We sell motors from our catalogue to builders and refitters of machine tools, and we need a brushless AC servo motor for feed axes, with a holding brake, a tachogenerator and an encoder. It turns a ball screw through a coupling or a belt. It has to give 27 Nm continuously at standstill, 108 Nm peak, and 6.1 kW at 2000 rpm, with the winding at most 100 K above air of 40 °C. With the power off it must hold 35 Nm. A belt pulls with 1350 N at the middle of the shaft end, and there may be 250 N along the shaft. Coolant and swarf fly about, so IP64.

It must fit machines and drives that exist. Flange FF215: spigot 180 j6, four 14 mm holes on a 215 circle, bolted from behind. Shaft end 32 k6 x 58 with a standard keyway. An M10 eye bolt for the hoist. At most 600 mm long overall, 215 wide, nothing more than 170 above the shaft's axis, and 42 kg. The drive has a 600 V DC link, gives 80 A briefly and switches 24 V for the brake. It wants 40 V a phase from the tachogenerator at 2000 rpm, three rotor-position signals and a warning when the winding is too hot. The control wants 2500 lines at 5 V. Cables come with an M50 power plug and M23 signal plugs. A fitter should be able to change the encoder or a broken connector without disturbing the winding.

We'll make 3000 a year, priced in the middle of the market. We're a motor works: coils are wound by hand, and our boring bars hold a good fit only to about 140 mm deep.

**Design reasoning**

**Torque behind a 215 flange**

The four flange holes lie on a 152 mm square, so the flange needs about 190 mm whatever I put behind it. I use that width for the whole frame. It leaves room for a stator of 175 mm with a bore of 110 and a stack 110 long. At 27 Nm the shear in the air gap is 27 / (2π x 0.055² x 0.11) = 13 kPa, modest for a motor without a fan.

A slimmer motor with an 85 mm bore would need (110/85)² as much stack, 184 mm. That makes it about 609 mm long, over the limit, and puts the end of the stator seat 200 mm deep in the housing. With the 110 stack the seat ends 126 mm from the housing's front face, within reach of our boring bars.

For the magnets I compare ferrite at about 0.4 T with samarium cobalt at 1.0 T. Ferrite of the same thickness would need two and a half times the stack, so samarium cobalt it is: six poles, 24 tiles in four rows, 3.7 mm thick. The front two rows are turned 5° against the rear two. That is half of the 10° slot pitch, and works against cogging. A glass bandage 0.5 mm thick holds the tiles. At 2000 rpm each 39 g tile pulls with 0.039 x 0.052 x 209² = 89 N, which puts only about 6 MPa into the bandage. The running gap is 0.75 mm.

Each phase has six coils of 19 turns. Two phases in series put 456 conductors in the gap. With 0.65 T there, the voltage at 1000 rpm is 456 x 0.65 x 0.11 x 0.0545 x 104.7 = 186 V. At 2000 rpm that is 372 V, which leaves the drive plenty of its 600 V. The same constant is 1.78 Nm per ampere: 27 Nm takes 15.2 A in theory, and I allow 16.5 A for friction and iron loss. The peak takes 61 A of the drive's 80; the rest is for saturation. Copper loss at 16.5 A is 16.5² x 2 x 0.32 ohm x 1.3 for copper at about 95 °C, about 230 W. At 2000 rpm 6.1 kW is 29 Nm, which takes about 18 A and 270 W. At the winding's limit of 140 °C both losses are 13 % higher. The winders need room, so the slots are filled to only about 45 %.

**The brake goes into the neck**

Flange bolts put in from behind need a waist between flange and housing. That neck is hollow, and the front coil ends fill only its rear part. A 24 V permanent-magnet brake of 40 Nm fits there, its 110 mm pole inside the ring of coil ends with under 3 mm to spare. Behind the rear bearing the brake would add about 39 mm of length and leave this room unused. The price is that its 0.3 mm gap depends on several pieces, so each motor gets a gauged shim under the brake's body.

The front bearing is a 6208, 40 x 80 x 18, and it is the fixed one: shim in front, retainer plate behind, snap ring on the shaft. Eight M5 screws on a 90 mm circle hold retainer and brake, and the 80 mm bearing just fits inside them with 2.2 mm of metal at the holes. The rear bearing is a 6306. With the belt pulling 52 mm ahead of the front bearing and 246.5 mm between bearings, the front one carries 1350 x 298.5 / 246.5 = 1635 N. With 250 N of thrust and 250 N from the wave spring that counts as 0.56 x 1635 + 2 x 500 = 1916 N. At a dynamic capacity of about 30 kN that is over 30,000 hours at 2000 rpm, so the grease will set its life.

The shaft is C45. I check the output keyway as a plain round of 27 mm: 108 Nm gives 28 MPa of torsion, and the belt about 18 MPa of bending. With notch factors of 3 and 2.2 for the keyway that makes √(40² + 3 x 84²) = 151 MPa, against about 200 that C45 of this size endures.

**Living with a hot aluminium body**

Housing and shields weigh about 8 kg in aluminium. In iron they would add some 14 kg and break the mass limit. The housing is an extrusion, which gives me corner voids for the tie rods and a channel for the brake leads without cores. The front shield has thick flange and boss sections, so it is gravity die cast in A356; rear shield, cover and hood are thinner and are pressure die cast in A380. Sheets for stator, rotor and tachogenerator are stamped: at 220 stator sheets a motor, the dies pay.

Aluminium grows away from steel, and that settles several fits. The stator is 0.25 mm larger than its bore. At 160 °C the housing opens by 23e-6 x 175 x 140 = 0.56 mm and the stack drops in. At work, with the housing 95 K above room temperature, 0.19 mm of the fit is lost. The sheets run hotter than the housing, so 0.07 to 0.11 mm is left; even on the 4 mm wall under the corner voids the least of that grips with some 1000 Nm, of which tolerances may take half.

Between the bearings the housing outgrows the shaft by up to 0.27 mm, so the rear bearing floats against a wave spring. An O-ring in its seat resists creep of the outer ring. Both bearings have C3 clearance and grease for 160 °C.

The four M8 tie rods get only 9 Nm. That is about 5.6 kN each, and the joint grips with 4 x 5600 x 0.15 x 0.1 = 336 Nm, three times the peak. If nothing else gives, the hot housing adds 11.5e-6 x 95 x 206,000 x 50 = 11 kN to each rod, so tightening them harder is a mistake.

**Signals behind the rear bearing**

The tachogenerator sits directly on the shaft in the rear shield: 18 slots, nine coils of 128 turns, a six-pole magnet ring. One phase has 768 conductors, and 768 x 0.8 T x 0.012 x 0.0258 x 209 = 40 V at 2000 rpm. A second ring on the same hub switches three Hall sensors 40° apart, which is 120 electrical degrees. The tachogenerator's stator and the sensor board share one carrier that turns in slots, so one adjustment sets the commutation.

The encoder is bought, with a synchro flange, and is driven through a bellows coupling. Three thermistors in series, one in the rear coil end of each phase, warn the drive at 150 °C.

On top sits a hood with the power receptacle and the angled signal receptacle. I could wire these straight to the winding, but then a broken connector means soldering beside the coil ends. Instead a plate in the hood carries four keyed sockets. The motor's leads end in plugs and lie in loops, so the hood lifts 70 mm before they are unplugged.

For IP64 there is a two-lip shaft seal behind a slinger, O-rings at the housing joints, the cover, the encoder and the power receptacle, a gasket under the hood, and bonded washers where screws pass a wall.

**Going together and coming apart**

The wound stator goes into the hot housing. The rotor pack is bolted up, shrunk onto the shaft, given its magnets and balanced; then brake armature, rear bearing and tachogenerator hub go on. The hub is pressed on bare and its brittle magnet rings are bonded afterwards, because the press fit widens their seats. The drive end is built up open on the bench, where the brake gap is gauged, and pressed onto the shaft. The rotor enters from the front, the rear shield closes the body, and the tachogenerator, hood, cover and encoder follow.

To change the encoder, a fitter takes out the plug under the rear cover, turns the shaft to the coupling's screw with 24 V on the brake and any hanging axis propped, loosens the coupling through the hole and releases three clamps. The shaft seal comes out from the front.

**Against the brief**

- 27 Nm continuous, 6.1 kW at 2000 rpm: the voltage suffices; 6.1 kW takes about 18 A, above the 16.5 A for which the winding is listed, so the winding's temperature is to be worked out, iron loss included, and to be tested. If it rises over 100 K, the slots need more copper.
- 108 Nm peak: shaft and joints hold it; saturation is to be tested, once the torque at 80 A has been calculated with it.
- Holding 35 Nm: the brake is rated 40 Nm; to be tested with the motor hot. The maker must guarantee 35 Nm at that heat, or a larger brake goes in behind the rear bearing, as the neck has no room for one.
- 1350 N and 250 N on the shaft: met, by the bearing's hours and the keyway's 151 MPa.
- FF215 and shaft end: spigot 180 j6, four 14 mm holes on 215, shaft 32 k6 x 58, keyway 10 x 5: met. The tie rods end 41 mm behind the flange, so M12 x 30 is about the longest bolt that goes in from behind.
- Eye bolt: the M10 thread is there, the bolt itself is not among the pieces. It sits above the flange, well ahead of the centre of mass. The motor hangs tail down, and a level lift needs a second sling. Before release the rear shield must get a boss with a second M10 thread, proved by a load test, and two eye bolts must come with every motor. The model still has neither that boss nor the eye bolts.
- Length 535 mm, width 192 mm over the rating plate's studs, 153 mm above the axis, against 600, 215 and 170: met.
- Mass: about 37 kg by estimate, to be weighed.
- IP64: to be tested.
- Drive and control signals: provided for; the Hall switches on the sensor board are not drawn and must be added, and the tachogenerator's voltage is to be tested.
- Cable plugs: the M50 and M23 threads are there; pins and keys must be compared with the cables in use.
- Changing encoder or connectors: met. The front bearing and the brake are another matter: the drive end has to come off, and the brake's leads out of the housing's channel.
- Boring depth 126 mm of 140: met.
- Price: not costed; material, dies and labour at 3000 a year have to be added up before dies are ordered. The gauged shim and the hand-set commutation are labour I accept on every motor.

design.py (build123d, millimetres) builds the pieces and their assembly, and ends with product, the parts list, where each made piece names the folder of its shop programs. Its other words: bodies: what moves as one, the first standing still; joins: how the copies of a body hold; joints: a tree, each at 0 in the pose drawn; cables: drawn only; order: each copy with the way it comes from, and how far; show: about six seconds of the product at work; stands: false if it is held, hung or bolted down; mounted: what a wall, door or bench holds; part_of: the larger machine; in_place: wound, tied or threaded where it sits; carries: the load of its use; yearly: how many are made in a year; spec: the ratings, loads, sizes and flows of such a product; drives: what moves each axis; tools: tool points with their payload. Part 1 of 3:

FILE: design.py
"""Brushless AC servo motor, frame 190, 27 Nm, with holding brake, tachogenerator and encoder.

Pieces lie with Z rearward along the shaft and Y up; the rating plate is on the -X side.
A name that ends in _Z is a station, measured from the flange face.
"""
import math
from functools import cache

from build123d import *


# Frame
FRAME = 190
HALF = FRAME / 2
FRAME_CORNER = 25
BOLT_SQUARE = 152  # FF215 holes and tie rods
STOCK, SHIELD_STOCK = 0.6, 1.2  # machining stock on the pressure die castings, and on the gravity-cast front shield
LEAD_IN, SEAM = 0.5, 0.5  # the seam is the chamfer round each shield's joint face
CLEARANCE = {3: 3.4, 4: 4.5, 5: 5.5, 8: 9}
PITCH = {3: 0.5, 4: 0.7, 5: 0.8, 8: 1.25, 10: 1.5, 12: 1.75, 16: 1.5, 40: 1.5}
ORING_CORD = 2
GROOVE_W, GROOVE_DEPTH, GROOVE_INSET = 2.65, 1.5, 4.2
SLIDING_GROOVE_DEPTH = 1.7  # 15 % of squeeze on the O-rings of cover and rear bearing
THIN_CORD, THIN_GROOVE_W, THIN_GROOVE_DEPTH = 1.5, 2, 1.15
GASKET_T, GASKET_ROOM = 1, 0.8  # flat seals, free and squeezed
SEAL_WASHER = {3: (4.7, 7), 5: (6.8, 9), 8: (10, 13)}  # bonded seals by thread: bore and outside of the steel ring
SEAL_WASHER_T, SEAL_LIP_T = 1, 1.3
DOWEL_D, DOWEL_L, DOWEL_AT, DOWEL_PLAY = 4, 10, (-37, -84), 0.2

# Front shield
FLANGE_T, FLANGE_CORNER, FLANGE_HOLE = 11, 19, 14
SPIGOT_D, SPIGOT_H = 180, 4  # IEC 60072 FF215, j6
RECESS_D, RECESS_FLOOR_Z = 172, 25
WEB_T = 5
HUB_D, HUB_FACE_Z, HUB_STEP_D, HUB_STEP_Z, HUB_BORE = 70, 2, 91, 8, 50
RIBS, RIB_W, RIB_TOP_Z = 16, 4, 3.5
EJECTOR_D, EJECTOR_CIRCLE = 6, 104
BOSSES, BOSS_D, BOSS_CIRCLE, BOSS_BORE, BOSS_SEAT_Z = 8, 14.5, 90, 10, 9
NECK_D, NECK_BLEND, NECK_RIB_W, NECK_RIB_BLEND = 184, 2.4, 5, 1.5
NECK_BORE = 170
EYE_Z, EYE_BOSS_D, EYE_THREAD, EYE_DEPTH = 14, 30, 10, 19  # for a DIN 580 eye bolt
EYE_LUG_W, EYE_LUG_FOOT = 16, 66
EAR_Z, EAR_ROUND, NUT_PAD_Z, NUT_PAD_D, NUT_SEAT_Z = 62.5, 2, 62.8, 17, 63.4
SLIDE_DRAFT, CORE_DRAFT = 1, 2
POCKET_WALL, POCKET_RING, POCKET_START, POCKET_ROUND, ROD_BOSS_D = 8.2, 181, 30, 1.5, 14
PILOT_H, PILOT_PLAY, STACK_PLAY = 4, 0.12, 0.6
FRONT_PILOT_PLAY = 0.04  # the shrunk-in stator widens this end of the housing by a further 0.1
LEAD_GROOVE_W, LEAD_GROOVE_R = 7, 87  # in the neck, for the brake leads

# Housing
HOUSING_Z, HOUSING_L = 74, 240
PROFILE_BORE, PROFILE_WALL, PROFILE_RING, VOID_START, VOID_ROUND = 172, 7.5, 183, 42, 2.5
CHANNEL_ANGLE, CHANNEL_W, CHANNEL_R, CHANNEL_ROUND = 20, 8, 93, 2  # passes the brake's plug behind the stator
KEY_CHANNEL_ANGLE, KEY_CHANNEL_D = 253, 7
HOOD_SEAT, HOOD_SEAT_DEPTH, HOOD_SEAT_CORNER = 87, 0.3, 6  # milled flat under the hood
OPENING_W, OPENING_L, OPENING_Z, OPENING_CORNER = 40, 48, 255, 8
EARTH_X, EARTH_Z, LUG_REACH, LUG_T, LUG_BARREL_L, LOCK_WASHER_T = -12, 285, 10, 1, 8, 0.5
PLUG_Z, PLUG_Y, PLUG_RECESS_D, PLUG_HEAD_D, PLUG_HEAD_H = 294, -26, 23, 20, 3
PLUG_THREAD, PLUG_L, PLUG_SLOT_TURN = 16, 8, 20
PLATE_L, PLATE_H, PLATE_T, PLATE_Z, PLATE_Y = 74, 26, 0.61, 112, 40
STUD_SPAN, STUD_D, STUD_L, STUD_HOLE, PLATE_CORNER = 63, 2, 5, 2.3, 0.5
LABEL_L, LABEL_W, LABEL_Z, DISC_D, DISC_Z, FILM_T = 52, 26, 131, 20, 87, 0.3
TIE_ROD, TIE_ROD_L, TIE_ROD_GRIP = 8, 274, 12

# Stator
STATOR_D, STATOR_BORE = 175, 110
SHRINK_FIT = 0.25
STACK_Z, STACK_L = 90, 110
SHEET_T = 0.5
SLOTS = 36
SLOT = [(54, 1.25), (56, 1.25), (57, 2.7), (75, 4.25, 3.5)]  # half outline: radius, half width, rounding
WELDS, WELD_GROOVE_D, STATOR_KEY_D = 4, 4, 6.8
LINER_T, LINER_CUFF, LINER_LIP, WEDGE_TOP = 0.25, 4, 55.5, 58
COIL_GATHER, COIL_SPREAD, COIL_POST_R = 5, 1.85, 68.5  # behind the liner a coil side grows wider and flatter
COIL_TIER, COIL_GAP, COIL_END_OD, COIL_ROUND, TAPE_T = 8.5, 0.8, 163, 2, 0.25
PTC_D, PTC_L, PTC_DEPTH, COIL_TAP_R = 3.2, 9, 8, 63

# Rotor
POLES, MAGNET_ROWS, MAGNET_ARC, MAGNET_SKEW = 6, 4, 50, 2.5
MAGNET_PLAY = 0.3  # along the shaft, in each row: the tiles enter a pack that is half a sheet short
CORE_D, MAGNET_OD, BANDAGE_OD = 100, 107.5, 108.5
CORE_SHEET_T, MAGNET_RIB_W, MAGNET_RIB_H = 1, 8.5, 1
CORE_BORE, CORE_FIT, WINDOW_D, WINDOW_CIRCLE, ROD_CIRCLE, CORE_KEYWAY_W = 50, 0.04, 12, 78, 68, 14.1
END_PLATE_T, END_PLATE_PLAY, END_LIP_H, END_LIP_ID, ROD_L, LOCK_NUT_H = 5, 0.1, 10, 99, 132, 5.1

# Shaft
SHAFT_END_D, SHAFT_END_L, SHOULDER_ROUND = 32, 58, 1  # DIN 748, k6
KEYWAY_ANGLE = 140
CENTRE_THREAD, CENTRE_DEPTH, CENTRE_MOUTH, CENTRE_BORE, CENTRE_BORE_DEPTH = 12, 28, 18, 13, 9.5  # DIN 332-D
FRONT_BEARING, FRONT_BEARING_Z = (40, 80, 18), 14  # 6208
REAR_BEARING, REAR_BEARING_Z = (30, 72, 19), 260  # 6306
BEARING_FIT, HUB_FIT, SLIP_FIT, GLUE_GAP = 0.01, 0.02, 0.03, 0.06
SHIM_T, BEARING_SHIM, BRAKE_SHIM = 0.5, (63, 79.9), (48.1, 60)  # DIN 988, made up to suit at assembly
BRAKE_SEAT_D, COLLAR_D, COLLAR_Z, WAIST_D, TACHO_SEAT_D, TAIL_D, STUB_D = 48, 56, 78.5, 38, 24, 16, 10
TAIL_Z, STUB_Z, SHAFT_TIP_Z = 329, 376, 389
SEAL_W, SEAL_Z, SEAL_SHOULDER_D, SEAL_SHOULDER_T = 7, 4, 47, 1.8
SEAL_TRACK_D = 39.95  # the bearing passes over it without touching
SLINGER_OD, SLINGER_W, SLINGER_Z, SLINGER_FIT = 48, 3, 0.5, 0.08
# DIN 6885 keys: width, height, depth in the shaft, length, station of the middle
OUTPUT_KEY = (10, 8, 5, 50, -28)
BRAKE_KEY = (14, 9, 5.5, 25, 62)
CORE_KEY = (14, 9, 5.5, 100, 145)
TACHO_KEY = (8, 7, 4, 25, 301)
# DIN 471 circlips by shaft size, and the snap ring SW 40 that passes the hub's bore: groove diameter, groove width, thickness
CIRCLIP = {24: (22.9, 1.3, 1.2), 30: (28.6, 1.6, 1.5), 40: (39, 1.6, 1.5), 48: (45.5, 1.85, 1.75)}
SNAP_RING_W = 2.3

# Brake
RETAINER_D, RETAINER_BORE, RETAINER_T, RETAINER_PLAY, RETAINER_LEAD_IN = 110, 70, 7.5, 0.4, 0.8
GAP_SHIM_T = 0.46  # chosen from 0.2 to 0.8 to set the brake's gap
BRAKE_DOWEL_L, BRAKE_DOWEL_SUNK, BRAKE_DOWEL_ANGLE = 16, 5, 22.5
BRAKE_D, BRAKE_STEP_Z, POLE_D, POLE_FACE_Z, BRAKE_BORE, BRAKE_GAP = 125, 49, 110, 66, 65, 0.3
BRAKE_COIL_ID, BRAKE_COIL_OD, BRAKE_COIL_Z, BRAKE_LEAD_Z = 78, 98, 52, 44
ARMATURE_T, LEAF_T, RIVET_D, RIVET_L, BRAKE_HUB_D, BRAKE_HUB_Z = 5.5, 0.7, 5, 4, 63, 46

# Rear shield and cover
REAR_T, REAR_ROUND = 18, 2
WALL, REAR_RIM, PILOT_T, PILOT_ARC = 5, 7.3, 3.6, 30
SPRING_ROOM, CUP_BORE, STEP_Z, WELL_D = 3, 99, 315, 144
CUP_HOLE = 56  # passes over the tachogenerator's magnet rings
CABLE_ANGLE, CABLE_RADIUS, CABLE_HOLE = 75, 64.5, 12  # the hole passes the signal cable's plug
PORT_D, GROMMET_BORE, GROMMET_RIM, GROMMET_GRIP, GROMMET_LIP = 10, 8.4, 1.2, 5.6, 1
COVER_L, COVER_FLANGE_D, COVER_FLANGE_T, COVER_CIRCLE, COVER_PILOT_H = 82, 174, 6, 161, 7
COVER_WALL, CAN_D, CAN_L, CONE_END, LANTERN_D, COVER_END_T, COVER_HOLE = 4, 142, 14, 36, 82, 6, 40
CLIP_BOSS_D, CLIP_BOSS_Y, CLIP_BOSS_L = 10, 69, 41
ACCESS_Z, ACCESS_PAD_W, ACCESS_PAD_Y = 383, 24, 46

# Tachogenerator and rotor position sensor
TACHO_D, TACHO_BORE, TACHO_Z, TACHO_L, TACHO_SLOTS = 90, 52, 298, 12, 18
TACHO_SLOT = [(25, 0.5), (27, 0.5), (28, 1.8), (36, 3.2, 2.5)]
TACHO_COIL_H, TACHO_NOSE_W, TACHO_KEYWAY_W, TACHO_KEYWAY_R = 6, 2.9, 3, 46.5
TACHO_HUB_Z, TACHO_HUB_L, TACHO_HUB_D, TACHO_COLLAR_D, TACHO_NOSE_D, TACHO_NOSE_L = 283, 42, 38, 48, 34, 4
RING_OD, RING_ID, HALL_RING_L = 51, 44, 5
CARRIER_D, CARRIER_T, CARRIER_CIRCLE, CARRIER_SWING, CARRIER_LIP = 134, 4, 124, 8, 2
BOARD_Z, BOARD_D, BOARD_BORE, BOARD_T, BOARD_CIRCLE, BOARD_HOLE = 322, 112, 36, 1.6, 104, 3.2
HALL_RADIUS, SOCKET_RADIUS, BOARD_FLAT = 22.5, 30.5, 50.5
BOARD_MARGIN = 1  # bare laminate round the board's bore
LAND_ANGLE, LAND_RADIUS, LAND_PITCH = 165, 34, 3.6

# Encoder
ENCODER_D, ENCODER_END_Z, ENCODER_PLUG_Z, PEDESTAL_D, PEDESTAL_Y = 58, 477, 449, 27, 33
ENCODER_PILOT_D, ENCODER_PILOT_H, ENCODER_RIM_T, ENCODER_SHAFT_D, ENCODER_SHAFT_L = 50, 3, 3, 6, 10  # synchro flange 58
ENCODER_CAP_START, ENCODER_DISC_START, ENCODER_BOARD_START, ENCODER_WALL = 8, 32, 36, 1.5
CLAMP_CIRCLE, CLAMP_ANGLE, CLAMP_H, CLAMP_NIP = 66.4, 60, 5.5, 0.2
COUPLING_Z, COUPLING_L, COUPLING_D, COUPLING_HUB_L = 379, 30, 22, 9
M23_D, M23_H, M23_BORE, M23_RING_Y = 23, 26, 18, 10  # M23 x 1 signal connector
M23_INSERT_L, M23_PIN_D = 10, 1
ENCODER_INSERT_START, ENCODER_PIN_L, SIGNAL_INSERT_Z, SIGNAL_PIN_L = 8, 17, 255, 15
BEAD_H, BEAD_W, BEADS, PIN_BEAD = 0.4, 1.5, (0.5, 5), 7.5  # what retains inserts and pins

# Power hood and receptacles
HOOD_Z, FOOT, FOOT_T, FOOT_SQUARE, FOOT_COUNTERBORE, FOOT_SEAT = 255, 84, 8.5, 71, 8, 4.5
HOOD_W, HOOD_AXIS, HOOD_ROUND, HOOD_BLEND, HOOD_COLLAR_D, HOOD_COLLAR_H = 56, 30, 1.5, 1.5, 53, 2
HOOD_THREAD, HOOD_END_T = 40, 6  # M40 x 1.5 entry, EN 60423
POWER_NECK_L, POWER_NECK_BORE, POWER_STEP, POWER_RING_D = 12, 35, 3.5, 42
GASKET_W, GASKET_L, GASKET_CORNER, GASKET_WINDOW_CORNER, GASKET_PLAY = 61, 81, 5.5, 3, 1
HOOD_GASKET_T, HOOD_GASKET_ROOM = 2, 1.55
POWER_THREAD, POWER_THREAD_L, POWER_NOSE_D, POWER_NOSE_L, POWER_BORE = 50, 13.5, 47, 2.5, 42  # M50 x 1.5
POWER_PIN_CIRCLE, POWER_PIN_D, BRAKE_PIN_D, PIN_TIP_Z, PIN_L, INSERT_FACE_Z = 19, 3.6, 2, 200, 36, 218
POWER_PIN_ANGLES, BRAKE_PINS = (90, 20, 270, 160), [(9, -7), (-9, -7)]
POWER_KEY_ANGLE, POWER_GROOVE_W, POWER_GROOVE_SPAN, POWER_NOTCH_ANGLE, POWER_NOTCH = 300, 1.2, 11, 38, 2
SIGNAL_X, SIGNAL_Y, SIGNAL_MOUTH_Z, SIGNAL_NOSE_D, SIGNAL_THREAD_L = 46, 121, 239, 21, 9
ELBOW, ELBOW_FRONT_Z, ELBOW_BACK_Z, BARREL_Z, BARREL_D = 22.5, 264, 277.5, 252, 22
ELBOW_PAD_X, ELBOW_FLANGE_T, ELBOW_FLANGE, ELBOW_BEND, PORT_Z = 30, 3, (28, 27), 15, 271
ELBOW_SCREWS, ELBOW_FLANGE_DROP = [(-10.5, -13.8), (10.5, 2)], 3.5  # along and up from the port

# Plugs of the motor's leads, and the plate in the hood that holds their sockets
LEAD_PLUGS = {"Power": (7.5, 30), "Brake": (4.4, 6.4), "Thermistor": (3.4, 7.4), "Signal": (4.6, 9.6)}  # thickness and width
SOCKET_PLACES = {"Power": (0, 259), "Brake": (12, 247.5), "Thermistor": (12, 258.5), "Signal": (11.5, 271)}  # across the hood, and station
LEAD_PLUG_L, LEAD_PLUG_KEY, LEAD_PLUG_PLAY, POWER_WAY_PITCH = 12, 0.8, 0.05, 7.5
SOCKET_WALL, SOCKET_BACK, SOCKET_DEPTH, BARB_H, BARB_W, BARB_L = 1, 3.5, 7, 0.4, 1.6, 1.5
SOCKET_PLATE_W, SOCKET_PLATE_L, SOCKET_PLATE_T, SOCKET_PLATE_Z, SOCKET_PLATE_CORNER, SOCKET_PLAY = 45, 54, 1.52, 263.3, 2, 0.1
SOCKET_BOSS_Y, SOCKET_BOSS_D, SOCKET_BOSS_DEPTH = 7, 7, 7.5
SOCKET_SCREWS = [(-19, 240), (19, 240), (0, 287)]

# Sizes that follow
REAR_Z = HOUSING_Z + HOUSING_L
ROD_RADIUS = BOLT_SQUARE / 2 ** 0.5
COVER_Z = REAR_Z + REAR_T
ENCODER_Z = COVER_Z + COVER_L
STACK_END_Z = STACK_Z + STACK_L
RETAINER_Z = FRONT_BEARING_Z + FRONT_BEARING[2]
BRAKE_Z = RETAINER_Z + RETAINER_T + GAP_SHIM_T
ARMATURE_Z = POLE_FACE_Z + BRAKE_GAP
HOOD_Y = HALF - HOOD_SEAT_DEPTH
GASKET_Y = HOOD_Y - HOOD_GASKET_ROOM
ELBOW_X = ELBOW_PAD_X + GASKET_ROOM
SPRING_Z = REAR_BEARING_Z + REAR_BEARING[2]
TACHO_HUB_END_Z = TACHO_HUB_Z + TACHO_HUB_L
HALL_RING_Z = TACHO_HUB_END_Z - TACHO_NOSE_L - HALL_RING_L
POWER_SEAT_Z = HOOD_Z - FOOT / 2 - HOOD_COLLAR_H
SHEETS, CORE_SHEETS, TACHO_SHEETS = round(STACK_L / SHEET_T), round(STACK_L / CORE_SHEET_T), round(TACHO_L / SHEET_T)
MAGNET_PITCH = STACK_L / MAGNET_ROWS
MAGNET_L = MAGNET_PITCH - MAGNET_PLAY
SLOT_PITCH = 360 / SLOTS
CIRCLIP_Z = {40: FRONT_BEARING_Z - CIRCLIP[40][2], 48: BRAKE_HUB_Z - SHIM_T - CIRCLIP[48][2], 30: SPRING_Z, 24: TACHO_HUB_END_Z}
CIRCLIP_GROOVE_Z = {d: z - (CIRCLIP[d][1] - CIRCLIP[d][2]) * (z < STACK_Z) for d, z in CIRCLIP_Z.items()}
UP = (Align.CENTER, Align.CENTER, Align.MIN)


def polar(radius, angle):
    return radius * math.cos(math.radians(angle)), radius * math.sin(math.radians(angle))


def bolt_circle(diameter, count, start=0):
    return [polar(diameter / 2, start + 360 * k / count) for k in range(count)]


def square(side):
    return [(sx * side / 2, sy * side / 2) for sx, sy in ((1, 1), (-1, 1), (-1, -1), (1, -1))]


def lean(length, angle):
    """What a draft angle gives over a length."""
    return length * math.tan(math.radians(angle))


RETAINER_SCREWS, BRAKE_SCREWS = bolt_circle(BOSS_CIRCLE, BOSSES // 2, 45), bolt_circle(BOSS_CIRCLE, BOSSES // 2)
CARRIER_ANGLE, BOARD_SCREW_ANGLE = CABLE_ANGLE + 60, CABLE_ANGLE + 40
CARRIER_SCREWS, BOARD_SCREWS = bolt_circle(CARRIER_CIRCLE, 3, CARRIER_ANGLE), bolt_circle(BOARD_CIRCLE, 3, BOARD_SCREW_ANGLE)
COVER_SCREWS, CLAMP_SCREWS = bolt_circle(COVER_CIRCLE, 4, 45), bolt_circle(CLAMP_CIRCLE, 3, CLAMP_ANGLE)
CABLE_AT, BRAKE_DOWEL_AT = polar(CABLE_RADIUS, CABLE_ANGLE), polar(BOSS_CIRCLE / 2, BRAKE_DOWEL_ANGLE)
LEAF_RIVETS = bolt_circle((BRAKE_COIL_ID + BRAKE_COIL_OD) / 2, 6)  # in turn to the armature and to the hub
ROTOR_RODS = bolt_circle(ROD_CIRCLE, POLES, 30)
POWER_PINS = [polar(POWER_PIN_CIRCLE / 2, angle) for angle in POWER_PIN_ANGLES]
M23_PINS = bolt_circle(12, 9) + bolt_circle(5, 3)


# Sketches that several pieces share

def outline(points, plane=Plane.XY):
    """A closed outline through (u, v) corners; a third number rounds that corner."""
    with BuildSketch(plane) as sketch:
        corners = [p[:2] for p in points]
        clockwise = sum(a[0] * b[1] - b[0] * a[1] for a, b in zip(corners, corners[1:] + corners[:1])) < 0
        Polygon(*(corners[::-1] if clockwise else corners), align=None)
        for u, v, radius in (p for p in points if len(p) == 3):
            fillet(sketch.vertices().sort_by_distance((u, v, 0))[0], radius)
    return sketch.sketch


def section(*points):
    """The half section of a round piece: (radius, z) corners."""
    return outline(points, Plane.XZ)


def ring(inner_d, outer_d, z0, z1, rounding=None):
    corners = [(inner_d / 2, z0), (outer_d / 2, z0), (outer_d / 2, z1), (inner_d / 2, z1)]
    return section(*[(*p, rounding) if rounding else p for p in corners])


def mirrored(half):
    """A whole outline from its half."""
    return [(u, -v, *rest) for u, v, *rest in half] + half[::-1]


def frame_band(inset, width, z):
    """A band that follows the frame's outline."""
    with BuildSketch(Plane.XY.offset(z)) as sketch:
        for step, mode in ((inset - width / 2, Mode.ADD), (inset + width / 2, Mode.SUBTRACT)):
            RectangleRounded(FRAME - 2 * step, FRAME - 2 * step, FRAME_CORNER - step, mode=mode)
    return sketch.sketch


def seam(z, way):
    """What the chamfer takes off the edge of a shield's joint face; 'way' points into the shield."""
    with BuildPart() as edge:
        extrude(frame_band(0, 4 * SEAM, z), 2 * SEAM, dir=(0, 0, way))
        with BuildSketch(Plane((0, 0, z), x_dir=(1, 0, 0), z_dir=(0, 0, way))):
            RectangleRounded(FRAME - 2 * SEAM, FRAME - 2 * SEAM, FRAME_CORNER - SEAM)
        extrude(amount=2 * SEAM, taper=-45, mode=Mode.SUBTRACT)
    return edge.part


@cache
def corner_pockets(depth):
    """What the ear plate is cored out by, round the bosses for tie rods and dowel; toward +z."""
    inner = FRAME - 2 * POCKET_WALL
    with BuildSketch() as pockets:
        RectangleRounded(inner, inner, FRAME_CORNER - POCKET_WALL)
        Circle(POCKET_RING / 2, mode=Mode.SUBTRACT)
        for angle in (0, 90):
            Rectangle(FRAME, 2 * POCKET_START, rotation=angle, mode=Mode.SUBTRACT)
            Rectangle(2 * FRAME, WALL, rotation=angle + 45, mode=Mode.SUBTRACT)
        with PolarLocations(ROD_RADIUS + ROD_BOSS_D / 2, 4, 45):
            SlotCenterToCenter(ROD_BOSS_D, ROD_BOSS_D, mode=Mode.SUBTRACT)
        with Locations((-POCKET_START, -HALF)):
            Rectangle(-DOWEL_AT[0] - POCKET_START + DOWEL_D + 1, HALF, align=(Align.MAX, Align.MIN), mode=Mode.SUBTRACT)
        offset(offset(pockets.sketch, -POCKET_ROUND, mode=Mode.PRIVATE), POCKET_ROUND, mode=Mode.REPLACE)
    with BuildPart() as cores:
        extrude(pockets.sketch, depth, taper=CORE_DRAFT)
    return cores.part


def bead(diameter, z):
    """The half section of a retaining bead on a diameter, and of its groove."""
    return ring(0, diameter + 2 * BEAD_H, z, z + BEAD_W)


def drilled(diameter, depth, thread=None, thread_depth=0):
    """The half section of a blind hole that runs from z = 0 toward -z and ends in the drill's point."""
    mouth = [(thread / 2, 0), (thread / 2, -thread_depth), (diameter / 2, -thread_depth)] if thread else [(diameter / 2, 0)]
    return section((0, 0), *mouth, (diameter / 2, -depth), (0, -depth - lean(diameter / 2, 20)))


def tap_drill(thread):
    return round(thread - PITCH[thread] + 0.001, 1)


def drill_depth(thread, depth):
    return depth + 3 * PITCH[thread]


@cache
def tapped_hole(thread, depth):
    with BuildPart() as hole:
        revolve(drilled(tap_drill(thread), drill_depth(thread, depth), thread, depth), Axis.Z)
    return hole.part


@cache
def plain_hole(diameter, depth):
    with BuildPart() as hole:
        revolve(drilled(diameter, depth), Axis.Z)
    return hole.part


def facing(origin, direction):
    """A place on a face, with z pointing out of it."""
    return Location(Plane(origin, z_dir=direction))


def hub_keyway(bore, key):
    """How far from the axis a DIN 6885 keyway reaches in a hub."""
    return bore / 2 + key[1] - key[2] + 0.3


# Front shield

REGISTER_R, SEAL_SEAT_Z = (RETAINER_D + RETAINER_PLAY) / 2, SEAL_Z + SEAL_W
FRONT_BORES = [  # turned from the rear: (radius, z), from the mouth inward
    (REGISTER_R + RETAINER_LEAD_IN, RETAINER_Z + 2), (REGISTER_R, RETAINER_Z + 2 - RETAINER_LEAD_IN), (REGISTER_R, RETAINER_Z),
    (FRONT_BEARING[1] / 2 + LEAD_IN, RETAINER_Z), (FRONT_BEARING[1] / 2, RETAINER_Z - LEAD_IN), (FRONT_BEARING[1] / 2, FRONT_BEARING_Z - SHIM_T),
    (FRONT_BEARING[1] / 2 - 4.5, FRONT_BEARING_Z - SHIM_T), (FRONT_BEARING[1] / 2 - 4.5, SEAL_SEAT_Z + SEAL_SHOULDER_T),
    (SEAL_SHOULDER_D / 2, SEAL_SEAT_Z + SEAL_SHOULDER_T), (SEAL_SHOULDER_D / 2, SEAL_SEAT_Z - 1)]
HUB_BORES = [  # turned from the front: the face of hub and bosses, and the seal's seat
    ((BOSS_CIRCLE + BOSS_D) / 2 + 1, HUB_FACE_Z), (HUB_BORE / 2 + LEAD_IN, HUB_FACE_Z), (HUB_BORE / 2, HUB_FACE_Z + 1.5), (HUB_BORE / 2, SEAL_SEAT_Z)]
PILOT_R, FRONT_PILOT_R = (STATOR_D - PILOT_PLAY) / 2, (STATOR_D - FRONT_PILOT_PLAY) / 2
PILOT_END_Z = STACK_Z - STACK_PLAY  # the pilot stops one sheet short of the stator stack


@cache
def front_shield_casting():
    s, neck, rim = SHIELD_STOCK, NECK_D / 2, RECESS_D / 2
    slope = lean(FRAME - neck, SLIDE_DRAFT)
    web_rear, bearing, pilot_end = RECESS_FLOOR_Z + WEB_T, FRONT_BEARING[1] / 2, PILOT_END_Z + s
    register, shoulder, relief, hub_face = REGISTER_R, FRONT_BEARING_Z - SHIM_T + s, SEAL_SEAT_Z + SEAL_SHOULDER_T + s, HUB_FACE_Z - s
    with BuildPart() as shield:
        # Flange and ear plate, drafted toward the four slides
        with BuildSketch(Plane.XY.offset(-s)):
            RectangleRounded(FRAME, FRAME, FLANGE_CORNER)
        extrude(amount=FLANGE_T + 2 * s)
        with BuildSketch(Plane.XY.offset(EAR_Z - s)):
            RectangleRounded(FRAME, FRAME, FRAME_CORNER)
        extrude(amount=HOUSING_Z - EAR_Z + 2 * s)
        revolve(section((0, FLANGE_T), (neck, FLANGE_T), (FRAME, FLANGE_T - slope), (FRAME, EAR_Z + slope), (neck, EAR_Z), (0, EAR_Z)), Axis.Z, mode=Mode.SUBTRACT)
        fillet([e for e in shield.edges() if EAR_Z < e.center().Z < EAR_Z + 1], EAR_ROUND)
        # Neck between the two spigots
        revolve(section((0, -SPIGOT_H - s), (SPIGOT_D / 2 + s, -SPIGOT_H - s), (SPIGOT_D / 2 + s + 0.2, 0), (neck + 2.5, 0), (neck + 2.5, FLANGE_T - 0.2),
                        (neck, FLANGE_T - 0.2, 2), (neck, EAR_Z + 0.2, NECK_BLEND), (neck + 2.6, EAR_Z + 0.2), (neck + 2.6, HOUSING_Z),
                        (PILOT_R + s + 0.5, HOUSING_Z), (PILOT_R + s, pilot_end), (0, pilot_end)), Axis.Z)
        with BuildSketch(Plane.XY.offset(FLANGE_T - 1)) as ribs:
            Circle(neck - 0.1)
            with PolarLocations(HALF - 3, 4):
                Rectangle(6, NECK_RIB_W)
            fillet([v for v in ribs.vertices() if neck - 1 < max(abs(v.X), abs(v.Y)) < neck], NECK_RIB_BLEND)
        extrude(amount=EAR_Z - FLANGE_T + 1 + EAR_ROUND + 0.5)
        with BuildSketch(Plane.XZ.offset(-HALF)):
            with Locations((0, EYE_Z)):
                Circle(EYE_BOSS_D / 2)
        extrude(amount=7)
        # Flat pads for the tie rod nuts
        with Locations([(x, y, NUT_PAD_Z) for x, y in square(BOLT_SQUARE)]):
            Cylinder(NUT_PAD_D / 2, 2, align=UP)
        with Locations([(x, y, NUT_PAD_Z - 2) for x, y in square(BOLT_SQUARE)]):
            Cylinder(NUT_PAD_D / 2, 2, align=UP, mode=Mode.SUBTRACT)
        # Recess round the hub, with its ribs and bosses
        hub, step, depth = HUB_D / 2, HUB_STEP_D / 2, RECESS_FLOOR_Z + SPIGOT_H + s
        revolve(section((0, -SPIGOT_H - s), (0, hub_face), (hub, hub_face, 0.8), (hub + 0.3, HUB_STEP_Z, 0.8), (step, HUB_STEP_Z, 2),
                        (step + 0.6, RECESS_FLOOR_Z, 1.5), (rim - lean(depth, CORE_DRAFT), RECESS_FLOOR_Z, 2), (rim, -SPIGOT_H - s)), Axis.Z, mode=Mode.SUBTRACT)
        root = RECESS_FLOOR_Z + 1
        flare = lean(root - RIB_TOP_Z, CORE_DRAFT)
        blade = outline([(-RIB_W / 2, RIB_TOP_Z, 1.2), (RIB_W / 2, RIB_TOP_Z, 1.2), (RIB_W / 2 + flare, root), (-RIB_W / 2 - flare, root)], Plane.YZ.offset(hub - 2))
        rib = extrude(blade, rim + 3 - hub, dir=(1, 0, 0), mode=Mode.PRIVATE)
        with PolarLocations(0, RIBS):
            add(rib)
        with Locations((0, 0, hub_face)):
            with PolarLocations(BOSS_CIRCLE / 2, BOSSES):
                Cone(BOSS_D / 2, BOSS_D / 2 + flare, root - hub_face, align=UP)
        with Locations((0, 0, RIB_TOP_Z - 0.5)):
            with PolarLocations(EJECTOR_CIRCLE / 2, BOSSES, 180 / BOSSES):
                Cone(EJECTOR_D / 2, EJECTOR_D / 2 + flare, root - RIB_TOP_Z, align=UP)
        # Lug that takes the lifting eye's thread
        w, nose = EYE_LUG_W / 2, EYE_Z - EYE_LUG_W / 2
        with BuildPart(mode=Mode.PRIVATE) as lug:
            extrude(outline([(-w, nose, w - 1), (w, nose, w - 1), (w + flare, root), (-w - flare, root)], Plane.XZ.offset(-rim - 2)), rim + 4 - EYE_LUG_FOOT, dir=(0, -1, 0))
            split(bisect_by=Plane((0, EYE_LUG_FOOT, nose), z_dir=(0, 1, lean(1, CORE_DRAFT))))
        add(lug.part)
        # Room for bearing, brake and coil ends
        revolve(section((0, pilot_end + 1), (NECK_BORE / 2 + 0.1, pilot_end + 1), (NECK_BORE / 2 - 1.3, web_rear, 2), (register + 3.5, web_rear, 1.5), (register + 3.2, RETAINER_Z + 2),
                        (register - s, RETAINER_Z + 2), (register - s - 0.1, RETAINER_Z + s), (bearing - s + 0.2, RETAINER_Z + s), (bearing - s - 0.2, shoulder),
                        (bearing - 4.5 - s, shoulder), (bearing - 4.6 - s, relief), (SEAL_SHOULDER_D / 2 - s, relief), (SEAL_SHOULDER_D / 2 - s - 0.4, 0), (0, 0)),
                Axis.Z, mode=Mode.SUBTRACT)
        with Locations([(x, y, hub_face) for x, y in bolt_circle(BOSS_CIRCLE, BOSSES)]):
            Cone(BOSS_BORE / 2 - s + 0.3, BOSS_BORE / 2 - s, BOSS_SEAT_Z - HUB_FACE_Z, align=UP, mode=Mode.SUBTRACT)
        with BuildSketch(Plane.XY.offset(web_rear)):
            with Locations((0, EYE_LUG_FOOT + 9.5)):
                SlotOverall(11, 8, rotation=90)
        extrude(amount=EYE_Z + w - web_rear, taper=2 * CORE_DRAFT, mode=Mode.SUBTRACT)
        # Pockets in the ears, groove and notch for the brake leads
        add(mirror(corner_pockets(HOUSING_Z + s - EAR_Z - WALL), Plane.XY.offset((HOUSING_Z + s) / 2), mode=Mode.PRIVATE), mode=Mode.SUBTRACT)
        for z, floor, width in ((BRAKE_LEAD_Z - 2, LEAD_GROOVE_R, LEAD_GROOVE_W), (HOUSING_Z + s, LEAD_GROOVE_R + 4, LEAD_GROOVE_W + 2)):
            with BuildSketch(Plane.XY.offset(z)):
                with PolarLocations(floor, 1, CHANNEL_ANGLE):
                    Rectangle(10, width, align=(Align.MAX, Align.CENTER))
            extrude(amount=pilot_end + 1 - z, taper=-SLIDE_DRAFT, mode=Mode.SUBTRACT)
    return shield.part


FRONT_SPIGOT = [(RECESS_D / 2 - 1, -SPIGOT_H), (SPIGOT_D / 2 - LEAD_IN, -SPIGOT_H), (SPIGOT_D / 2, -SPIGOT_H + LEAD_IN), (SPIGOT_D / 2, 0)]
FRONT_PILOT = [(NECK_BORE / 2 - 1, PILOT_END_Z), (FRONT_PILOT_R - LEAD_IN, PILOT_END_Z), (FRONT_PILOT_R, PILOT_END_Z - LEAD_IN), (FRONT_PILOT_R, HOUSING_Z)]
DOWEL_DEPTH, BRAKE_DOWEL_DEPTH = DOWEL_L / 2 + 1, BRAKE_DOWEL_SUNK + 0.5


@cache
def make_front_shield():
    with BuildPart() as shield:
        add(front_shield_casting())
        revolve(section(*FRONT_SPIGOT, (FRAME, 0), (FRAME, -10), (FRONT_SPIGOT[0][0], -10)), Axis.Z, mode=Mode.SUBTRACT)
        revolve(section(*FRONT_PILOT, (FRAME, HOUSING_Z), (FRAME, STACK_Z + 2), (FRONT_PILOT[0][0], STACK_Z + 2)), Axis.Z, mode=Mode.SUBTRACT)
        revolve(section(*FRONT_BORES, (0, FRONT_BORES[-1][1]), (0, FRONT_BORES[0][1])), Axis.Z, mode=Mode.SUBTRACT)
        revolve(section(*HUB_BORES, (0, SEAL_SEAT_Z), (0, 0), (HUB_BORES[0][0], 0)), Axis.Z, mode=Mode.SUBTRACT)
        # The tie rods' washers are spot-faced through the flange holes
        with Locations(square(BOLT_SQUARE)):
            Cylinder(FLANGE_HOLE / 2, NUT_SEAT_Z, align=UP, mode=Mode.SUBTRACT)
            Cylinder(CLEARANCE[TIE_ROD] / 2, HOUSING_Z, align=UP, mode=Mode.SUBTRACT)
        with PolarLocations(BOSS_CIRCLE / 2, BOSSES):
            Cylinder(BOSS_BORE / 2, BOSS_SEAT_Z, align=UP, mode=Mode.SUBTRACT)
            Cylinder(CLEARANCE[5] / 2, RETAINER_Z, align=UP, mode=Mode.SUBTRACT)
        with Locations((*BRAKE_DOWEL_AT, RETAINER_Z)):
            add(plain_hole(DOWEL_D, BRAKE_DOWEL_DEPTH), mode=Mode.SUBTRACT)
        with Locations(facing((0, HALF, EYE_Z), (0, 1, 0))):
            add(tapped_hole(EYE_THREAD, EYE_DEPTH), mode=Mode.SUBTRACT)
        with Locations((*DOWEL_AT, HOUSING_Z)):
            add(plain_hole(DOWEL_D + DOWEL_PLAY, DOWEL_DEPTH), mode=Mode.SUBTRACT)
        extrude(frame_band(GROOVE_INSET, GROOVE_W, HOUSING_Z), -GROOVE_DEPTH, mode=Mode.SUBTRACT)
        add(seam(HOUSING_Z, -1), mode=Mode.SUBTRACT)
    return shield.part


# Housing

@cache
def housing_profile():
    """The extruded section: corner voids for the tie rods, a channel for the brake leads and one that keys the stator."""
    inner = FRAME - 2 * PROFILE_WALL
    with BuildSketch() as void:
        RectangleRounded(inner, inner, FRAME_CORNER - PROFILE_WALL)
        Circle(PROFILE_RING / 2, mode=Mode.SUBTRACT)
        with Locations((VOID_START, VOID_START)):
            Rectangle(HALF, HALF, align=Align.MIN, mode=Mode.INTERSECT)
        fillet([v for v in void.vertices() if min(v.X, v.Y) < VOID_START + 1], VOID_ROUND)
    with BuildSketch() as profile:
        RectangleRounded(FRAME, FRAME, FRAME_CORNER)
        Circle(PROFILE_BORE / 2, mode=Mode.SUBTRACT)
        with PolarLocations(0, 4):
            add(void.sketch, mode=Mode.SUBTRACT)
        with PolarLocations(CHANNEL_R, 1, CHANNEL_ANGLE):
            RectangleRounded(12, CHANNEL_W, CHANNEL_ROUND, align=(Align.MAX, Align.CENTER), mode=Mode.SUBTRACT)
        with PolarLocations(STATOR_D / 2 - 2, 1, KEY_CHANNEL_ANGLE):
            SlotCenterToCenter(4, KEY_CHANNEL_D, mode=Mode.SUBTRACT)
    return profile.sketch


def housing_bore(depth):
    """A bore from an end face at z = 0."""
    return [(STATOR_D / 2 + LEAD_IN, 0), (STATOR_D / 2, LEAD_IN), (STATOR_D / 2, depth), (PROFILE_BORE / 2 - 1, depth)]


SEAT_DEPTH, REGISTER_DEPTH = STACK_END_Z - HOUSING_Z, PILOT_H + 2  # the stack ends within a boring bar's reach
HOOD_SCREWS = [(x, HOOD_Z + z) for x, z in square(FOOT_SQUARE)]
HOOD_SCREW_DEPTH, STUD_DEPTH, PLUG_RECESS = 9, 6, PLUG_HEAD_H + GASKET_ROOM
STUDS_Z = [PLATE_Z - STUD_SPAN / 2, PLATE_Z + STUD_SPAN / 2]


@cache
def make_housing():
    with BuildPart() as housing:
        extrude(housing_profile(), HOUSING_L)
        revolve(section(*housing_bore(SEAT_DEPTH), (PROFILE_BORE / 2 - 1, 0)), Axis.Z, mode=Mode.SUBTRACT)
        revolve(section(*[(r, HOUSING_L - z) for r, z in housing_bore(REGISTER_DEPTH)], (PROFILE_BORE / 2 - 1, HOUSING_L)), Axis.Z, mode=Mode.SUBTRACT)
        with Locations(facing((*DOWEL_AT, 0), (0, 0, -1)), (*DOWEL_AT, HOUSING_L)):
            add(plain_hole(DOWEL_D, DOWEL_DEPTH), mode=Mode.SUBTRACT)
        # Top: hood seat, gasket recess, lead opening, hood screws, earth screw
        for y, width, length in ((HOOD_Y, HOOD_SEAT, HOOD_SEAT), (GASKET_Y, GASKET_W + GASKET_PLAY, GASKET_L + GASKET_PLAY)):
            with BuildSketch(Plane.XZ.offset(-HALF)):
                with Locations((0, HOOD_Z - HOUSING_Z)):
                    RectangleRounded(width, length, HOOD_SEAT_CORNER)
            extrude(amount=HALF - y, mode=Mode.SUBTRACT)
        with BuildSketch(Plane.XZ.offset(-HALF)):
            with Locations((0, OPENING_Z - HOUSING_Z)):
                RectangleRounded(OPENING_W, OPENING_L, OPENING_CORNER)
        extrude(amount=15, mode=Mode.SUBTRACT)
        with Locations([facing((x, HOOD_Y, z - HOUSING_Z), (0, 1, 0)) for x, z in HOOD_SCREWS]):
            add(tapped_hole(4, HOOD_SCREW_DEPTH), mode=Mode.SUBTRACT)
        with Locations(facing((EARTH_X, HALF, EARTH_Z - HOUSING_Z), (0, 1, 0))):
            Cylinder(4 / 2, 30, mode=Mode.SUBTRACT)
        # Side: plugged spare entry, and rating plate
        with Locations(facing((-HALF, PLUG_Y, PLUG_Z - HOUSING_Z), (-1, 0, 0))):
            Cylinder(PLUG_RECESS_D / 2, 2 * PLUG_RECESS, mode=Mode.SUBTRACT)
            Cylinder(PLUG_THREAD / 2, 40, mode=Mode.SUBTRACT)
        with Locations([facing((-HALF, PLATE_Y, z - HOUSING_Z), (-1, 0, 0)) for z in STUDS_Z]):
            add(plain_hole(STUD_D, STUD_DEPTH), mode=Mode.SUBTRACT)
    return housing.part


@cache
def make_rating_plate():
    with BuildPart() as plate:
        with BuildSketch():
            RectangleRounded(PLATE_L, PLATE_H, PLATE_CORNER)
            with GridLocations(STUD_SPAN, 0, 2, 1):
                Circle(STUD_HOLE / 2, mode=Mode.SUBTRACT)
        extrude(amount=PLATE_T)
    return plate.part


@cache
def make_warning_label():
    with BuildPart() as label:
        Box(LABEL_L, LABEL_W, FILM_T, align=UP)
    return label.part


@cache
def make_red_disc():
    with BuildPart() as disc:
        Cylinder(DISC_D / 2, FILM_T, align=UP)
    return disc.part


# Stator

WELD_GROOVES = bolt_circle(STATOR_D, WELDS, 45)


@cache
def make_stator_lamination():
    with BuildPart() as lamination:
        with BuildSketch():
            Circle((STATOR_D + SHRINK_FIT) / 2)
            with PolarLocations(STATOR_D / 2, 1, KEY_CHANNEL_ANGLE):
                Circle(STATOR_KEY_D / 2)
            Circle(STATOR_BORE / 2, mode=Mode.SUBTRACT)
            with PolarLocations(0, SLOTS):
                add(outline(mirrored(SLOT)), mode=Mode.SUBTRACT)
            with Locations(WELD_GROOVES):
                Circle(WELD_GROOVE_D / 2, mode=Mode.SUBTRACT)
        extrude(amount=SHEET_T)
    return lamination.part


LINED_L, COIL_PITCH = STACK_L + 2 * LINER_CUFF, COIL_TIER + COIL_GAP
COIL_TOPS = [COIL_GATHER + COIL_PITCH * (tier + 1) for tier in range(3)]  # of the three tiers, from the end of the liners


def slot_width(radius):
    """Half the width of the slot's wide part."""
    (r0, w0), (r1, w1, _) = SLOT[2:]
    return w0 + (w1 - w0) * (radius - r0) / (r1 - r0)


def slot_room(inset, start):
    """The slot's wide part from a radius outward, less a layer on its walls."""
    end, _, rounding = SLOT[-1]
    return mirrored([(start, slot_width(start) - inset), (end - inset, slot_width(end - inset) - inset, rounding - inset)])


def slot_mouth(start):
    """Half the liner's inside under the tooth tip, from a radius to the slot's wide part."""
    (r0, w0), (r1, w1) = SLOT[1:3]
    step = lean(LINER_T, math.degrees(math.atan2(w1 - w0, r1 - r0)) / 2)
    return [(start, w0 - LINER_T), (r0 + step, w0 - LINER_T), (r1 + step, slot_width(r1 + step) - LINER_T)]


@cache
def make_slot_liner():
    """It runs on under the tooth tips and laps the wedge by 3."""
    with BuildPart() as liner:
        with BuildSketch():
            add(outline(mirrored([(LINER_LIP, SLOT[1][1]), *SLOT[1:]])))
            add(outline(mirrored([*slot_mouth(LINER_LIP - 1), slot_room(LINER_T, WEDGE_TOP)[2]])), mode=Mode.SUBTRACT)
        extrude(amount=LINED_L)
    return liner.part


@cache
def make_slot_wedge():
    with BuildPart() as wedge:
        extrude(outline(mirrored([*slot_mouth(LINER_LIP), slot_room(LINER_T, WEDGE_TOP)[-1]])), LINED_L)
    return wedge.part


@cache
def coil_ends(tier, layer=0):
    """One phase's coil ends from the end of the liners outward, with a layer on their sides: 106 mm2 in the posts, 95 in the legs and 102 in the arcs,
    for 54 of copper. The arcs of the six coils and their links are drawn as one ring."""
    top, inner, start = COIL_TOPS[tier], COIL_POST_R + COIL_GAP, WEDGE_TOP - layer
    bundle = lambda end, *rounding: mirrored([(start, slot_width(start) + COIL_SPREAD + layer), (end, slot_width(end) + COIL_SPREAD + layer, *rounding)])
    post = outline(bundle(COIL_POST_R + layer, 1 + layer), Plane.XY.offset(COIL_GATHER))
    with BuildPart() as side:
        loft([outline(slot_room(LINER_T - layer, start)), post], ruled=True)
        extrude(post, top - COIL_GATHER)
        extrude(outline(bundle(inner + 1), Plane.XY.offset(top)), -COIL_TIER - layer)
    with BuildPart() as ends:
        with PolarLocations(0, POLES):
            with PolarLocations(0, 2, -SLOT_PITCH / 2, 2 * SLOT_PITCH):
                add(side.part)
        outer, low, high, rounding = COIL_END_OD / 2 + layer, top - COIL_TIER - layer, top + layer, COIL_ROUND + layer
        revolve(section((inner - layer, low), (outer, low, rounding), (outer, high, rounding), (inner - layer, high)), Axis.Z)
        # Room for the thermistor between two coil sides
        with Locations((COIL_TAP_R, 0, top - PTC_DEPTH)):
            Cylinder(PTC_D / 2, PTC_DEPTH, align=UP, mode=Mode.SUBTRACT)
    return ends.part


@cache
def make_phase_winding(rear_tier):
    """Six coils in series, each of 19 turns of four 0.95 wires over five teeth: 0.32 ohm, 187 V per 1000 rpm between two phases, 230 W of loss at 27 Nm.
    The phase that lies outermost at one end lies innermost at the other. The turns are drawn as a bundle."""
    with BuildPart() as winding:
        with BuildSketch():
            with PolarLocations(0, POLES):
                with PolarLocations(0, 2, -SLOT_PITCH / 2, 2 * SLOT_PITCH):
                    add(outline(slot_room(LINER_T, WEDGE_TOP)))
        extrude(amount=LINED_L / 2, both=True)
        with Locations((0, 0, LINED_L / 2)):
            add(coil_ends(rear_tier))
        with Locations((0, 0, -LINED_L / 2)):
            add(coil_ends(2 - rear_tier), rotation=(180, 0, 0))
    return winding.part


@cache
def make_phase_tape(tier):
    """The insulation round one phase's coil ends, so that two layers of it part any two phases; open only on top of the posts, where the leads leave."""
    with BuildPart() as tape:
        add(coil_ends(tier, TAPE_T))
        add(coil_ends(tier), mode=Mode.SUBTRACT)
    return tape.part


@cache
def make_thermistor():
    with BuildPart() as thermistor:
        Cylinder(PTC_D / 2, PTC_L, align=UP)
        fillet(thermistor.edges().group_by(Axis.Z)[0], 1)
    return thermistor.part


# Rotor

def shaft_steps():
    """Diameter, front station and rear station of each length of the shaft."""
    core_end = STACK_END_Z + END_PLATE_T + 2
    lengths = [(SHAFT_END_D + BEARING_FIT, 0), (SEAL_TRACK_D, FRONT_BEARING_Z - 1), (FRONT_BEARING[0] + BEARING_FIT, RETAINER_Z), (BRAKE_SEAT_D + HUB_FIT, COLLAR_Z),
               (COLLAR_D, STACK_Z - END_PLATE_T), (CORE_BORE + CORE_FIT, core_end), (WAIST_D, REAR_BEARING_Z), (REAR_BEARING[0] + BEARING_FIT, TACHO_HUB_Z),
               (TACHO_SEAT_D + HUB_FIT, TAIL_Z), (TAIL_D, STUB_Z), (STUB_D - SLIP_FIT, SHAFT_TIP_Z)]
    starts = [-SHAFT_END_L] + [z for _, z in lengths]
    return [(d, start, end) for (d, end), start in zip(lengths, starts)]

def shaft_contour():
    """The outline from the drive end to the tail, with a lead-in on every step; the bearing's seat begins in the snap ring's groove."""
    points = []
    for d, z0, z1 in shaft_steps():
        r, edge = d / 2, 1 if z0 <= 0 else LEAD_IN
        points += [(r - edge, z0), (r, z0 + edge)] if z0 <= COLLAR_Z and z1 != RETAINER_Z else [(r, z0)]
        points += [(r, z1 - edge), (r - edge, z1)] if z1 > COLLAR_Z else [(r, z1, SHOULDER_ROUND)] if z1 == 0 else [(r, z1)]
    return points


SHAFT_KEYS = {SHAFT_END_D: OUTPUT_KEY, BRAKE_SEAT_D: BRAKE_KEY, CORE_BORE: CORE_KEY, TACHO_SEAT_D: TACHO_KEY}
CENTRE_CONE = (CENTRE_MOUTH - CENTRE_BORE) / 2 / lean(1, 30)


@cache
def make_shaft():
    """The seal's track is induction hardened before grinding; the output keyway is left empty."""
    with BuildPart() as shaft:
        revolve(section((0, -SHAFT_END_L), *shaft_contour(), (0, SHAFT_TIP_Z)), Axis.Z)
        for d, (root, width, _) in CIRCLIP.items():
            revolve(ring(root, d + 1, CIRCLIP_GROOVE_Z[d], CIRCLIP_GROOVE_Z[d] + width), Axis.Z, mode=Mode.SUBTRACT)
        for d, (width, _, depth, length, z) in SHAFT_KEYS.items():
            with BuildSketch(Plane.YZ.offset(d / 2 - depth)):
                with Locations((0, z)):
                    SlotOverall(length, width, rotation=90)
            extrude(amount=depth + 1, mode=Mode.SUBTRACT)
        with Locations(facing((0, 0, -SHAFT_END_L), (0, 0, -1))):
            add(tapped_hole(CENTRE_THREAD, CENTRE_DEPTH), mode=Mode.SUBTRACT)
            add(plain_hole(CENTRE_BORE, CENTRE_BORE_DEPTH), mode=Mode.SUBTRACT)
        with Locations((0, 0, -SHAFT_END_L)):
            Cone(CENTRE_MOUTH / 2, CENTRE_BORE / 2, CENTRE_CONE, align=UP, mode=Mode.SUBTRACT)
    return shaft.part


@cache
def make_rotor_lamination():
    """Six ribs place the magnets. The rear half of the sheets is turned over, which skews the poles by half a slot."""
    with BuildPart() as lamination:
        with BuildSketch():
            Circle(CORE_D / 2)
            with PolarLocations(CORE_D / 2, POLES, 180 / POLES + MAGNET_SKEW):
                Rectangle(2 * MAGNET_RIB_H, MAGNET_RIB_W)
            Circle(CORE_BORE / 2, mode=Mode.SUBTRACT)
            Rectangle(hub_keyway(CORE_BORE, CORE_KEY), CORE_KEYWAY_W, align=(Align.MIN, Align.CENTER), mode=Mode.SUBTRACT)
            with PolarLocations(WINDOW_CIRCLE / 2, POLES):
                Circle(WINDOW_D / 2, mode=Mode.SUBTRACT)
            with Locations(ROTOR_RODS):
                Circle(CLEARANCE[5] / 2, mode=Mode.SUBTRACT)
        extrude(amount=CORE_SHEET_T)
    return lamination.part


END_PLATE_R = (CORE_BORE + END_PLATE_PLAY) / 2
END_PLATE_BORE = [(END_PLATE_R + LEAD_IN, 0), (END_PLATE_R, LEAD_IN), (END_PLATE_R, END_PLATE_T - LEAD_IN), (END_PLATE_R + LEAD_IN, END_PLATE_T)]
END_PLATE_LIP = [(END_LIP_ID / 2 - 0.4, END_PLATE_T, 1), (END_LIP_ID / 2, END_LIP_H), (MAGNET_OD / 2 - 0.3, END_LIP_H), (MAGNET_OD / 2 - 0.05, 0)]


@cache
def make_rotor_end_plate():
    """Its lip carries the end of the bandage."""
    with BuildPart() as plate:
        revolve(section(*END_PLATE_BORE, *END_PLATE_LIP), Axis.Z)
        Box(hub_keyway(CORE_BORE, CORE_KEY), CORE_KEYWAY_W, END_PLATE_T, align=(Align.MIN, Align.CENTER, Align.MIN), mode=Mode.SUBTRACT)
        with Locations(ROTOR_RODS):
            Cylinder(CLEARANCE[5] / 2, END_PLATE_T, align=UP, mode=Mode.SUBTRACT)
    return plate.part


@cache
def make_magnet():
    with BuildPart() as magnet:
        revolve(ring(CORE_D + GLUE_GAP, MAGNET_OD, 0, MAGNET_L), Axis.Z, MAGNET_ARC)
    return magnet.part


@cache
def make_sleeve(inner_d, outer_d, length):
    """Bandage, magnet rings, washers and other plain rings."""
    with BuildPart() as sleeve:
        revolve(ring(inner_d, outer_d, 0, length), Axis.Z)
    return sleeve.part


@cache
def make_key(key):
    width, height, _, length, _ = key
    with BuildPart() as part:
        with BuildSketch(Plane.YZ):
            SlotOverall(length, width, rotation=90)
        extrude(amount=height)
    return part.part


@cache
def make_circlip(shaft_d):
    root, _, thickness = CIRCLIP[shaft_d]
    with BuildPart() as clip:
        with BuildSketch():
            with Locations((0.8, 0)):
                Circle(root / 2 + 3.4)
            with Locations([(-root / 2 - 2.4, side * 4) for side in (1, -1)]):
                Circle(2.8)
                Circle(1, mode=Mode.SUBTRACT)
            Circle(root / 2, mode=Mode.SUBTRACT)
            Rectangle(root, 3, align=(Align.MAX, Align.CENTER), mode=Mode.SUBTRACT)
        extrude(amount=thickness)
    return clip.part


@cache
def make_snap_ring(shaft_d):
    root, _, thickness = CIRCLIP[shaft_d]
    with BuildPart() as clip:
        revolve(ring(root, root + 2 * SNAP_RING_W, 0, thickness), Axis.Z, 352)
    return clip.part


def bearing_split(size):
    return size[0] + (size[1] - size[0]) / 3


def ball_track(size):
    """Radius of the pitch circle and of a ball."""
    return (size[0] + size[1]) / 4, (size[1] - size[0]) * 0.15


@cache
def make_inner_ring(size):
    with BuildPart() as inner:
        revolve(ring(size[0], bearing_split(size), 0, size[2], 1), Axis.Z)
        with Locations((0, 0, size[2] / 2)):
            Torus(*ball_track(size), mode=Mode.SUBTRACT)
    return inner.part


@cache
def make_outer_ring(size):
    """With balls, cage and seals."""
    (_, d, w), lip = size, bearing_split(size) / 2 + 0.03
    with BuildPart() as outer:
        revolve(section((lip, 1), (d / 2 - 5, 1), (d / 2 - 5, 0), (d / 2, 0, 1), (d / 2, w, 1), (d / 2 - 5, w), (d / 2 - 5, w - 1), (lip, w - 1)), Axis.Z)
        with Locations((0, 0, w / 2)):
            Torus(ball_track(size)[0], ball_track(size)[1] - 0.03)
    return outer.part


@cache
def make_wave_spring():
    """Four waves, 250 N when fitted; drawn 0.2 into the bearing and the shield."""
    thickness, waves, outer = 0.7, 4, REAR_BEARING[1] / 2 - 0.5
    rise = (SPRING_ROOM + 0.4 - thickness) / 2
    wave = lambda r, z: Edge.make_spline([(*polar(r, a), z + rise * math.cos(math.radians(waves * a))) for a in range(0, 360, 10)], periodic=True)
    rims = [wave(r, SPRING_ROOM / 2 + side * thickness / 2) for r, side in ((outer - 5, -1), (outer, -1), (outer, 1), (outer - 5, 1))]
    with BuildPart() as spring:
        add(Solid(Shell([Face.make_surface_from_curves(a, b) for a, b in zip(rims, rims[1:] + rims[:1])])).fix())
    return spring.part


@cache
def make_shaft_seal():
    """DIN 3760 AS, from its open side, which faces the machine's oil; grease lies between the two lips, which are drawn 0.2 into the shaft."""
    r, outer = SEAL_TRACK_D / 2, HUB_BORE / 2 + 0.1
    with BuildPart() as seal:
        revolve(section((outer, 0), (outer, SEAL_W), (r - 0.2, SEAL_W), (r - 0.2, SEAL_W - 0.4), (r + 1, SEAL_W - 1.2), (r + 1, SEAL_W - 2.5), (r - 0.2, 2.6), (r - 0.2, 2),
                        (r + 0.6, 1), (r + 2.2, 1), (r + 2.2, SEAL_W - 1.5), (outer - 1.5, SEAL_W - 1.5), (outer - 1.5, 0)), Axis.Z)
    return seal.part


SLINGER_BORE = SEAL_TRACK_D - SLINGER_FIT


@cache
def make_slinger():
    with BuildPart() as slinger:
        revolve(ring(SLINGER_BORE, SLINGER_OD, 0, SLINGER_W), Axis.Z)
        chamfer(slinger.edges().filter_by(GeomType.CIRCLE).group_by(Axis.Z)[0], LEAD_IN)
    return slinger.part


# Brake

@cache
def make_bearing_retainer():
    with BuildPart() as retainer:
        revolve(ring(RETAINER_BORE, RETAINER_D, 0, RETAINER_T), Axis.Z)
        with Locations(RETAINER_SCREWS):
            Hole(5 / 2)
        with Locations(BRAKE_SCREWS):
            Hole(CLEARANCE[5] / 2)
        with Locations(BRAKE_DOWEL_AT):
            Hole((DOWEL_D + DOWEL_PLAY) / 2)
    return retainer.part


@cache
def make_gap_shim():
    """Under the brake's body. It is chosen by depth gauge while the shield lies open: pole face to the bearing's inner ring, against armature to the shaft's shoulder."""
    with BuildPart() as shim:
        revolve(ring(RETAINER_BORE, RETAINER_D, 0, GAP_SHIM_T), Axis.Z)
        with Locations(*BRAKE_SCREWS, BRAKE_DOWEL_AT):
            Hole(CLEARANCE[5] / 2)
    return shim.part


BRAKE_THREAD_DEPTH = 10.5


@cache
def make_brake_body():
    step, face, groove = BRAKE_STEP_Z - BRAKE_Z, POLE_FACE_Z - BRAKE_Z, BRAKE_COIL_Z - BRAKE_Z
    pilot = (RETAINER_BORE - RETAINER_PLAY) / 2
    with BuildPart() as body:
        revolve(section((BRAKE_BORE / 2, -2), (pilot - LEAD_IN, -2), (pilot, -2 + LEAD_IN), (pilot, 0), (BRAKE_D / 2, 0, 1), (BRAKE_D / 2, step, 1), (POLE_D / 2, step),
                        (POLE_D / 2, face), (BRAKE_BORE / 2, face)), Axis.Z)
        revolve(ring(BRAKE_COIL_ID, BRAKE_COIL_OD, groove, face), Axis.Z, mode=Mode.SUBTRACT)
        with Locations(BRAKE_SCREWS):
            Cylinder(5 / 2, BRAKE_THREAD_DEPTH, align=UP, mode=Mode.SUBTRACT)
        with Locations(BRAKE_DOWEL_AT):
            Cylinder((DOWEL_D + DOWEL_PLAY) / 2, DOWEL_DEPTH, align=UP, mode=Mode.SUBTRACT)
    return body.part


@cache
def make_brake_armature():
    with BuildPart() as armature:
        revolve(ring(BRAKE_BORE, POLE_D, 0, ARMATURE_T), Axis.Z)
        with Locations([(x, y, ARMATURE_T) for x, y in LEAF_RIVETS[::2]]):
            Hole(RIVET_D / 2, RIVET_L)
    return armature.part


@cache
def make_brake_leaf():
    """With its rivets: it carries the torque without play, and lifts the armature when the coil is on."""
    with BuildPart() as leaf:
        revolve(ring(BRAKE_COIL_ID, BRAKE_COIL_OD, 0, LEAF_T), Axis.Z)
        with Locations([(x, y, -RIVET_L) for x, y in LEAF_RIVETS[::2]] + [(x, y, LEAF_T) for x, y in LEAF_RIVETS[1::2]]):
            Cylinder(RIVET_D / 2, RIVET_L, align=UP)
    return leaf.part


@cache
def make_brake_hub():
    length, flange = COLLAR_Z - BRAKE_HUB_Z, ARMATURE_Z + ARMATURE_T + LEAF_T - BRAKE_HUB_Z
    bore = BRAKE_SEAT_D / 2
    with BuildPart() as hub:
        revolve(section((bore, 0), (BRAKE_HUB_D / 2, 0), (BRAKE_HUB_D / 2, flange), (POLE_D / 2 - 4, flange), (POLE_D / 2 - 4, length - 1), (POLE_D / 2 - 5, length),
                        (bore + LEAD_IN, length), (bore, length - LEAD_IN)), Axis.Z)
        Box(hub_keyway(BRAKE_SEAT_D, BRAKE_KEY), BRAKE_KEY[0] + SLIP_FIT, length, align=(Align.MIN, Align.CENTER, Align.MIN), mode=Mode.SUBTRACT)
        with Locations(LEAF_RIVETS[1::2]):
            Hole(RIVET_D / 2)
    return hub.part
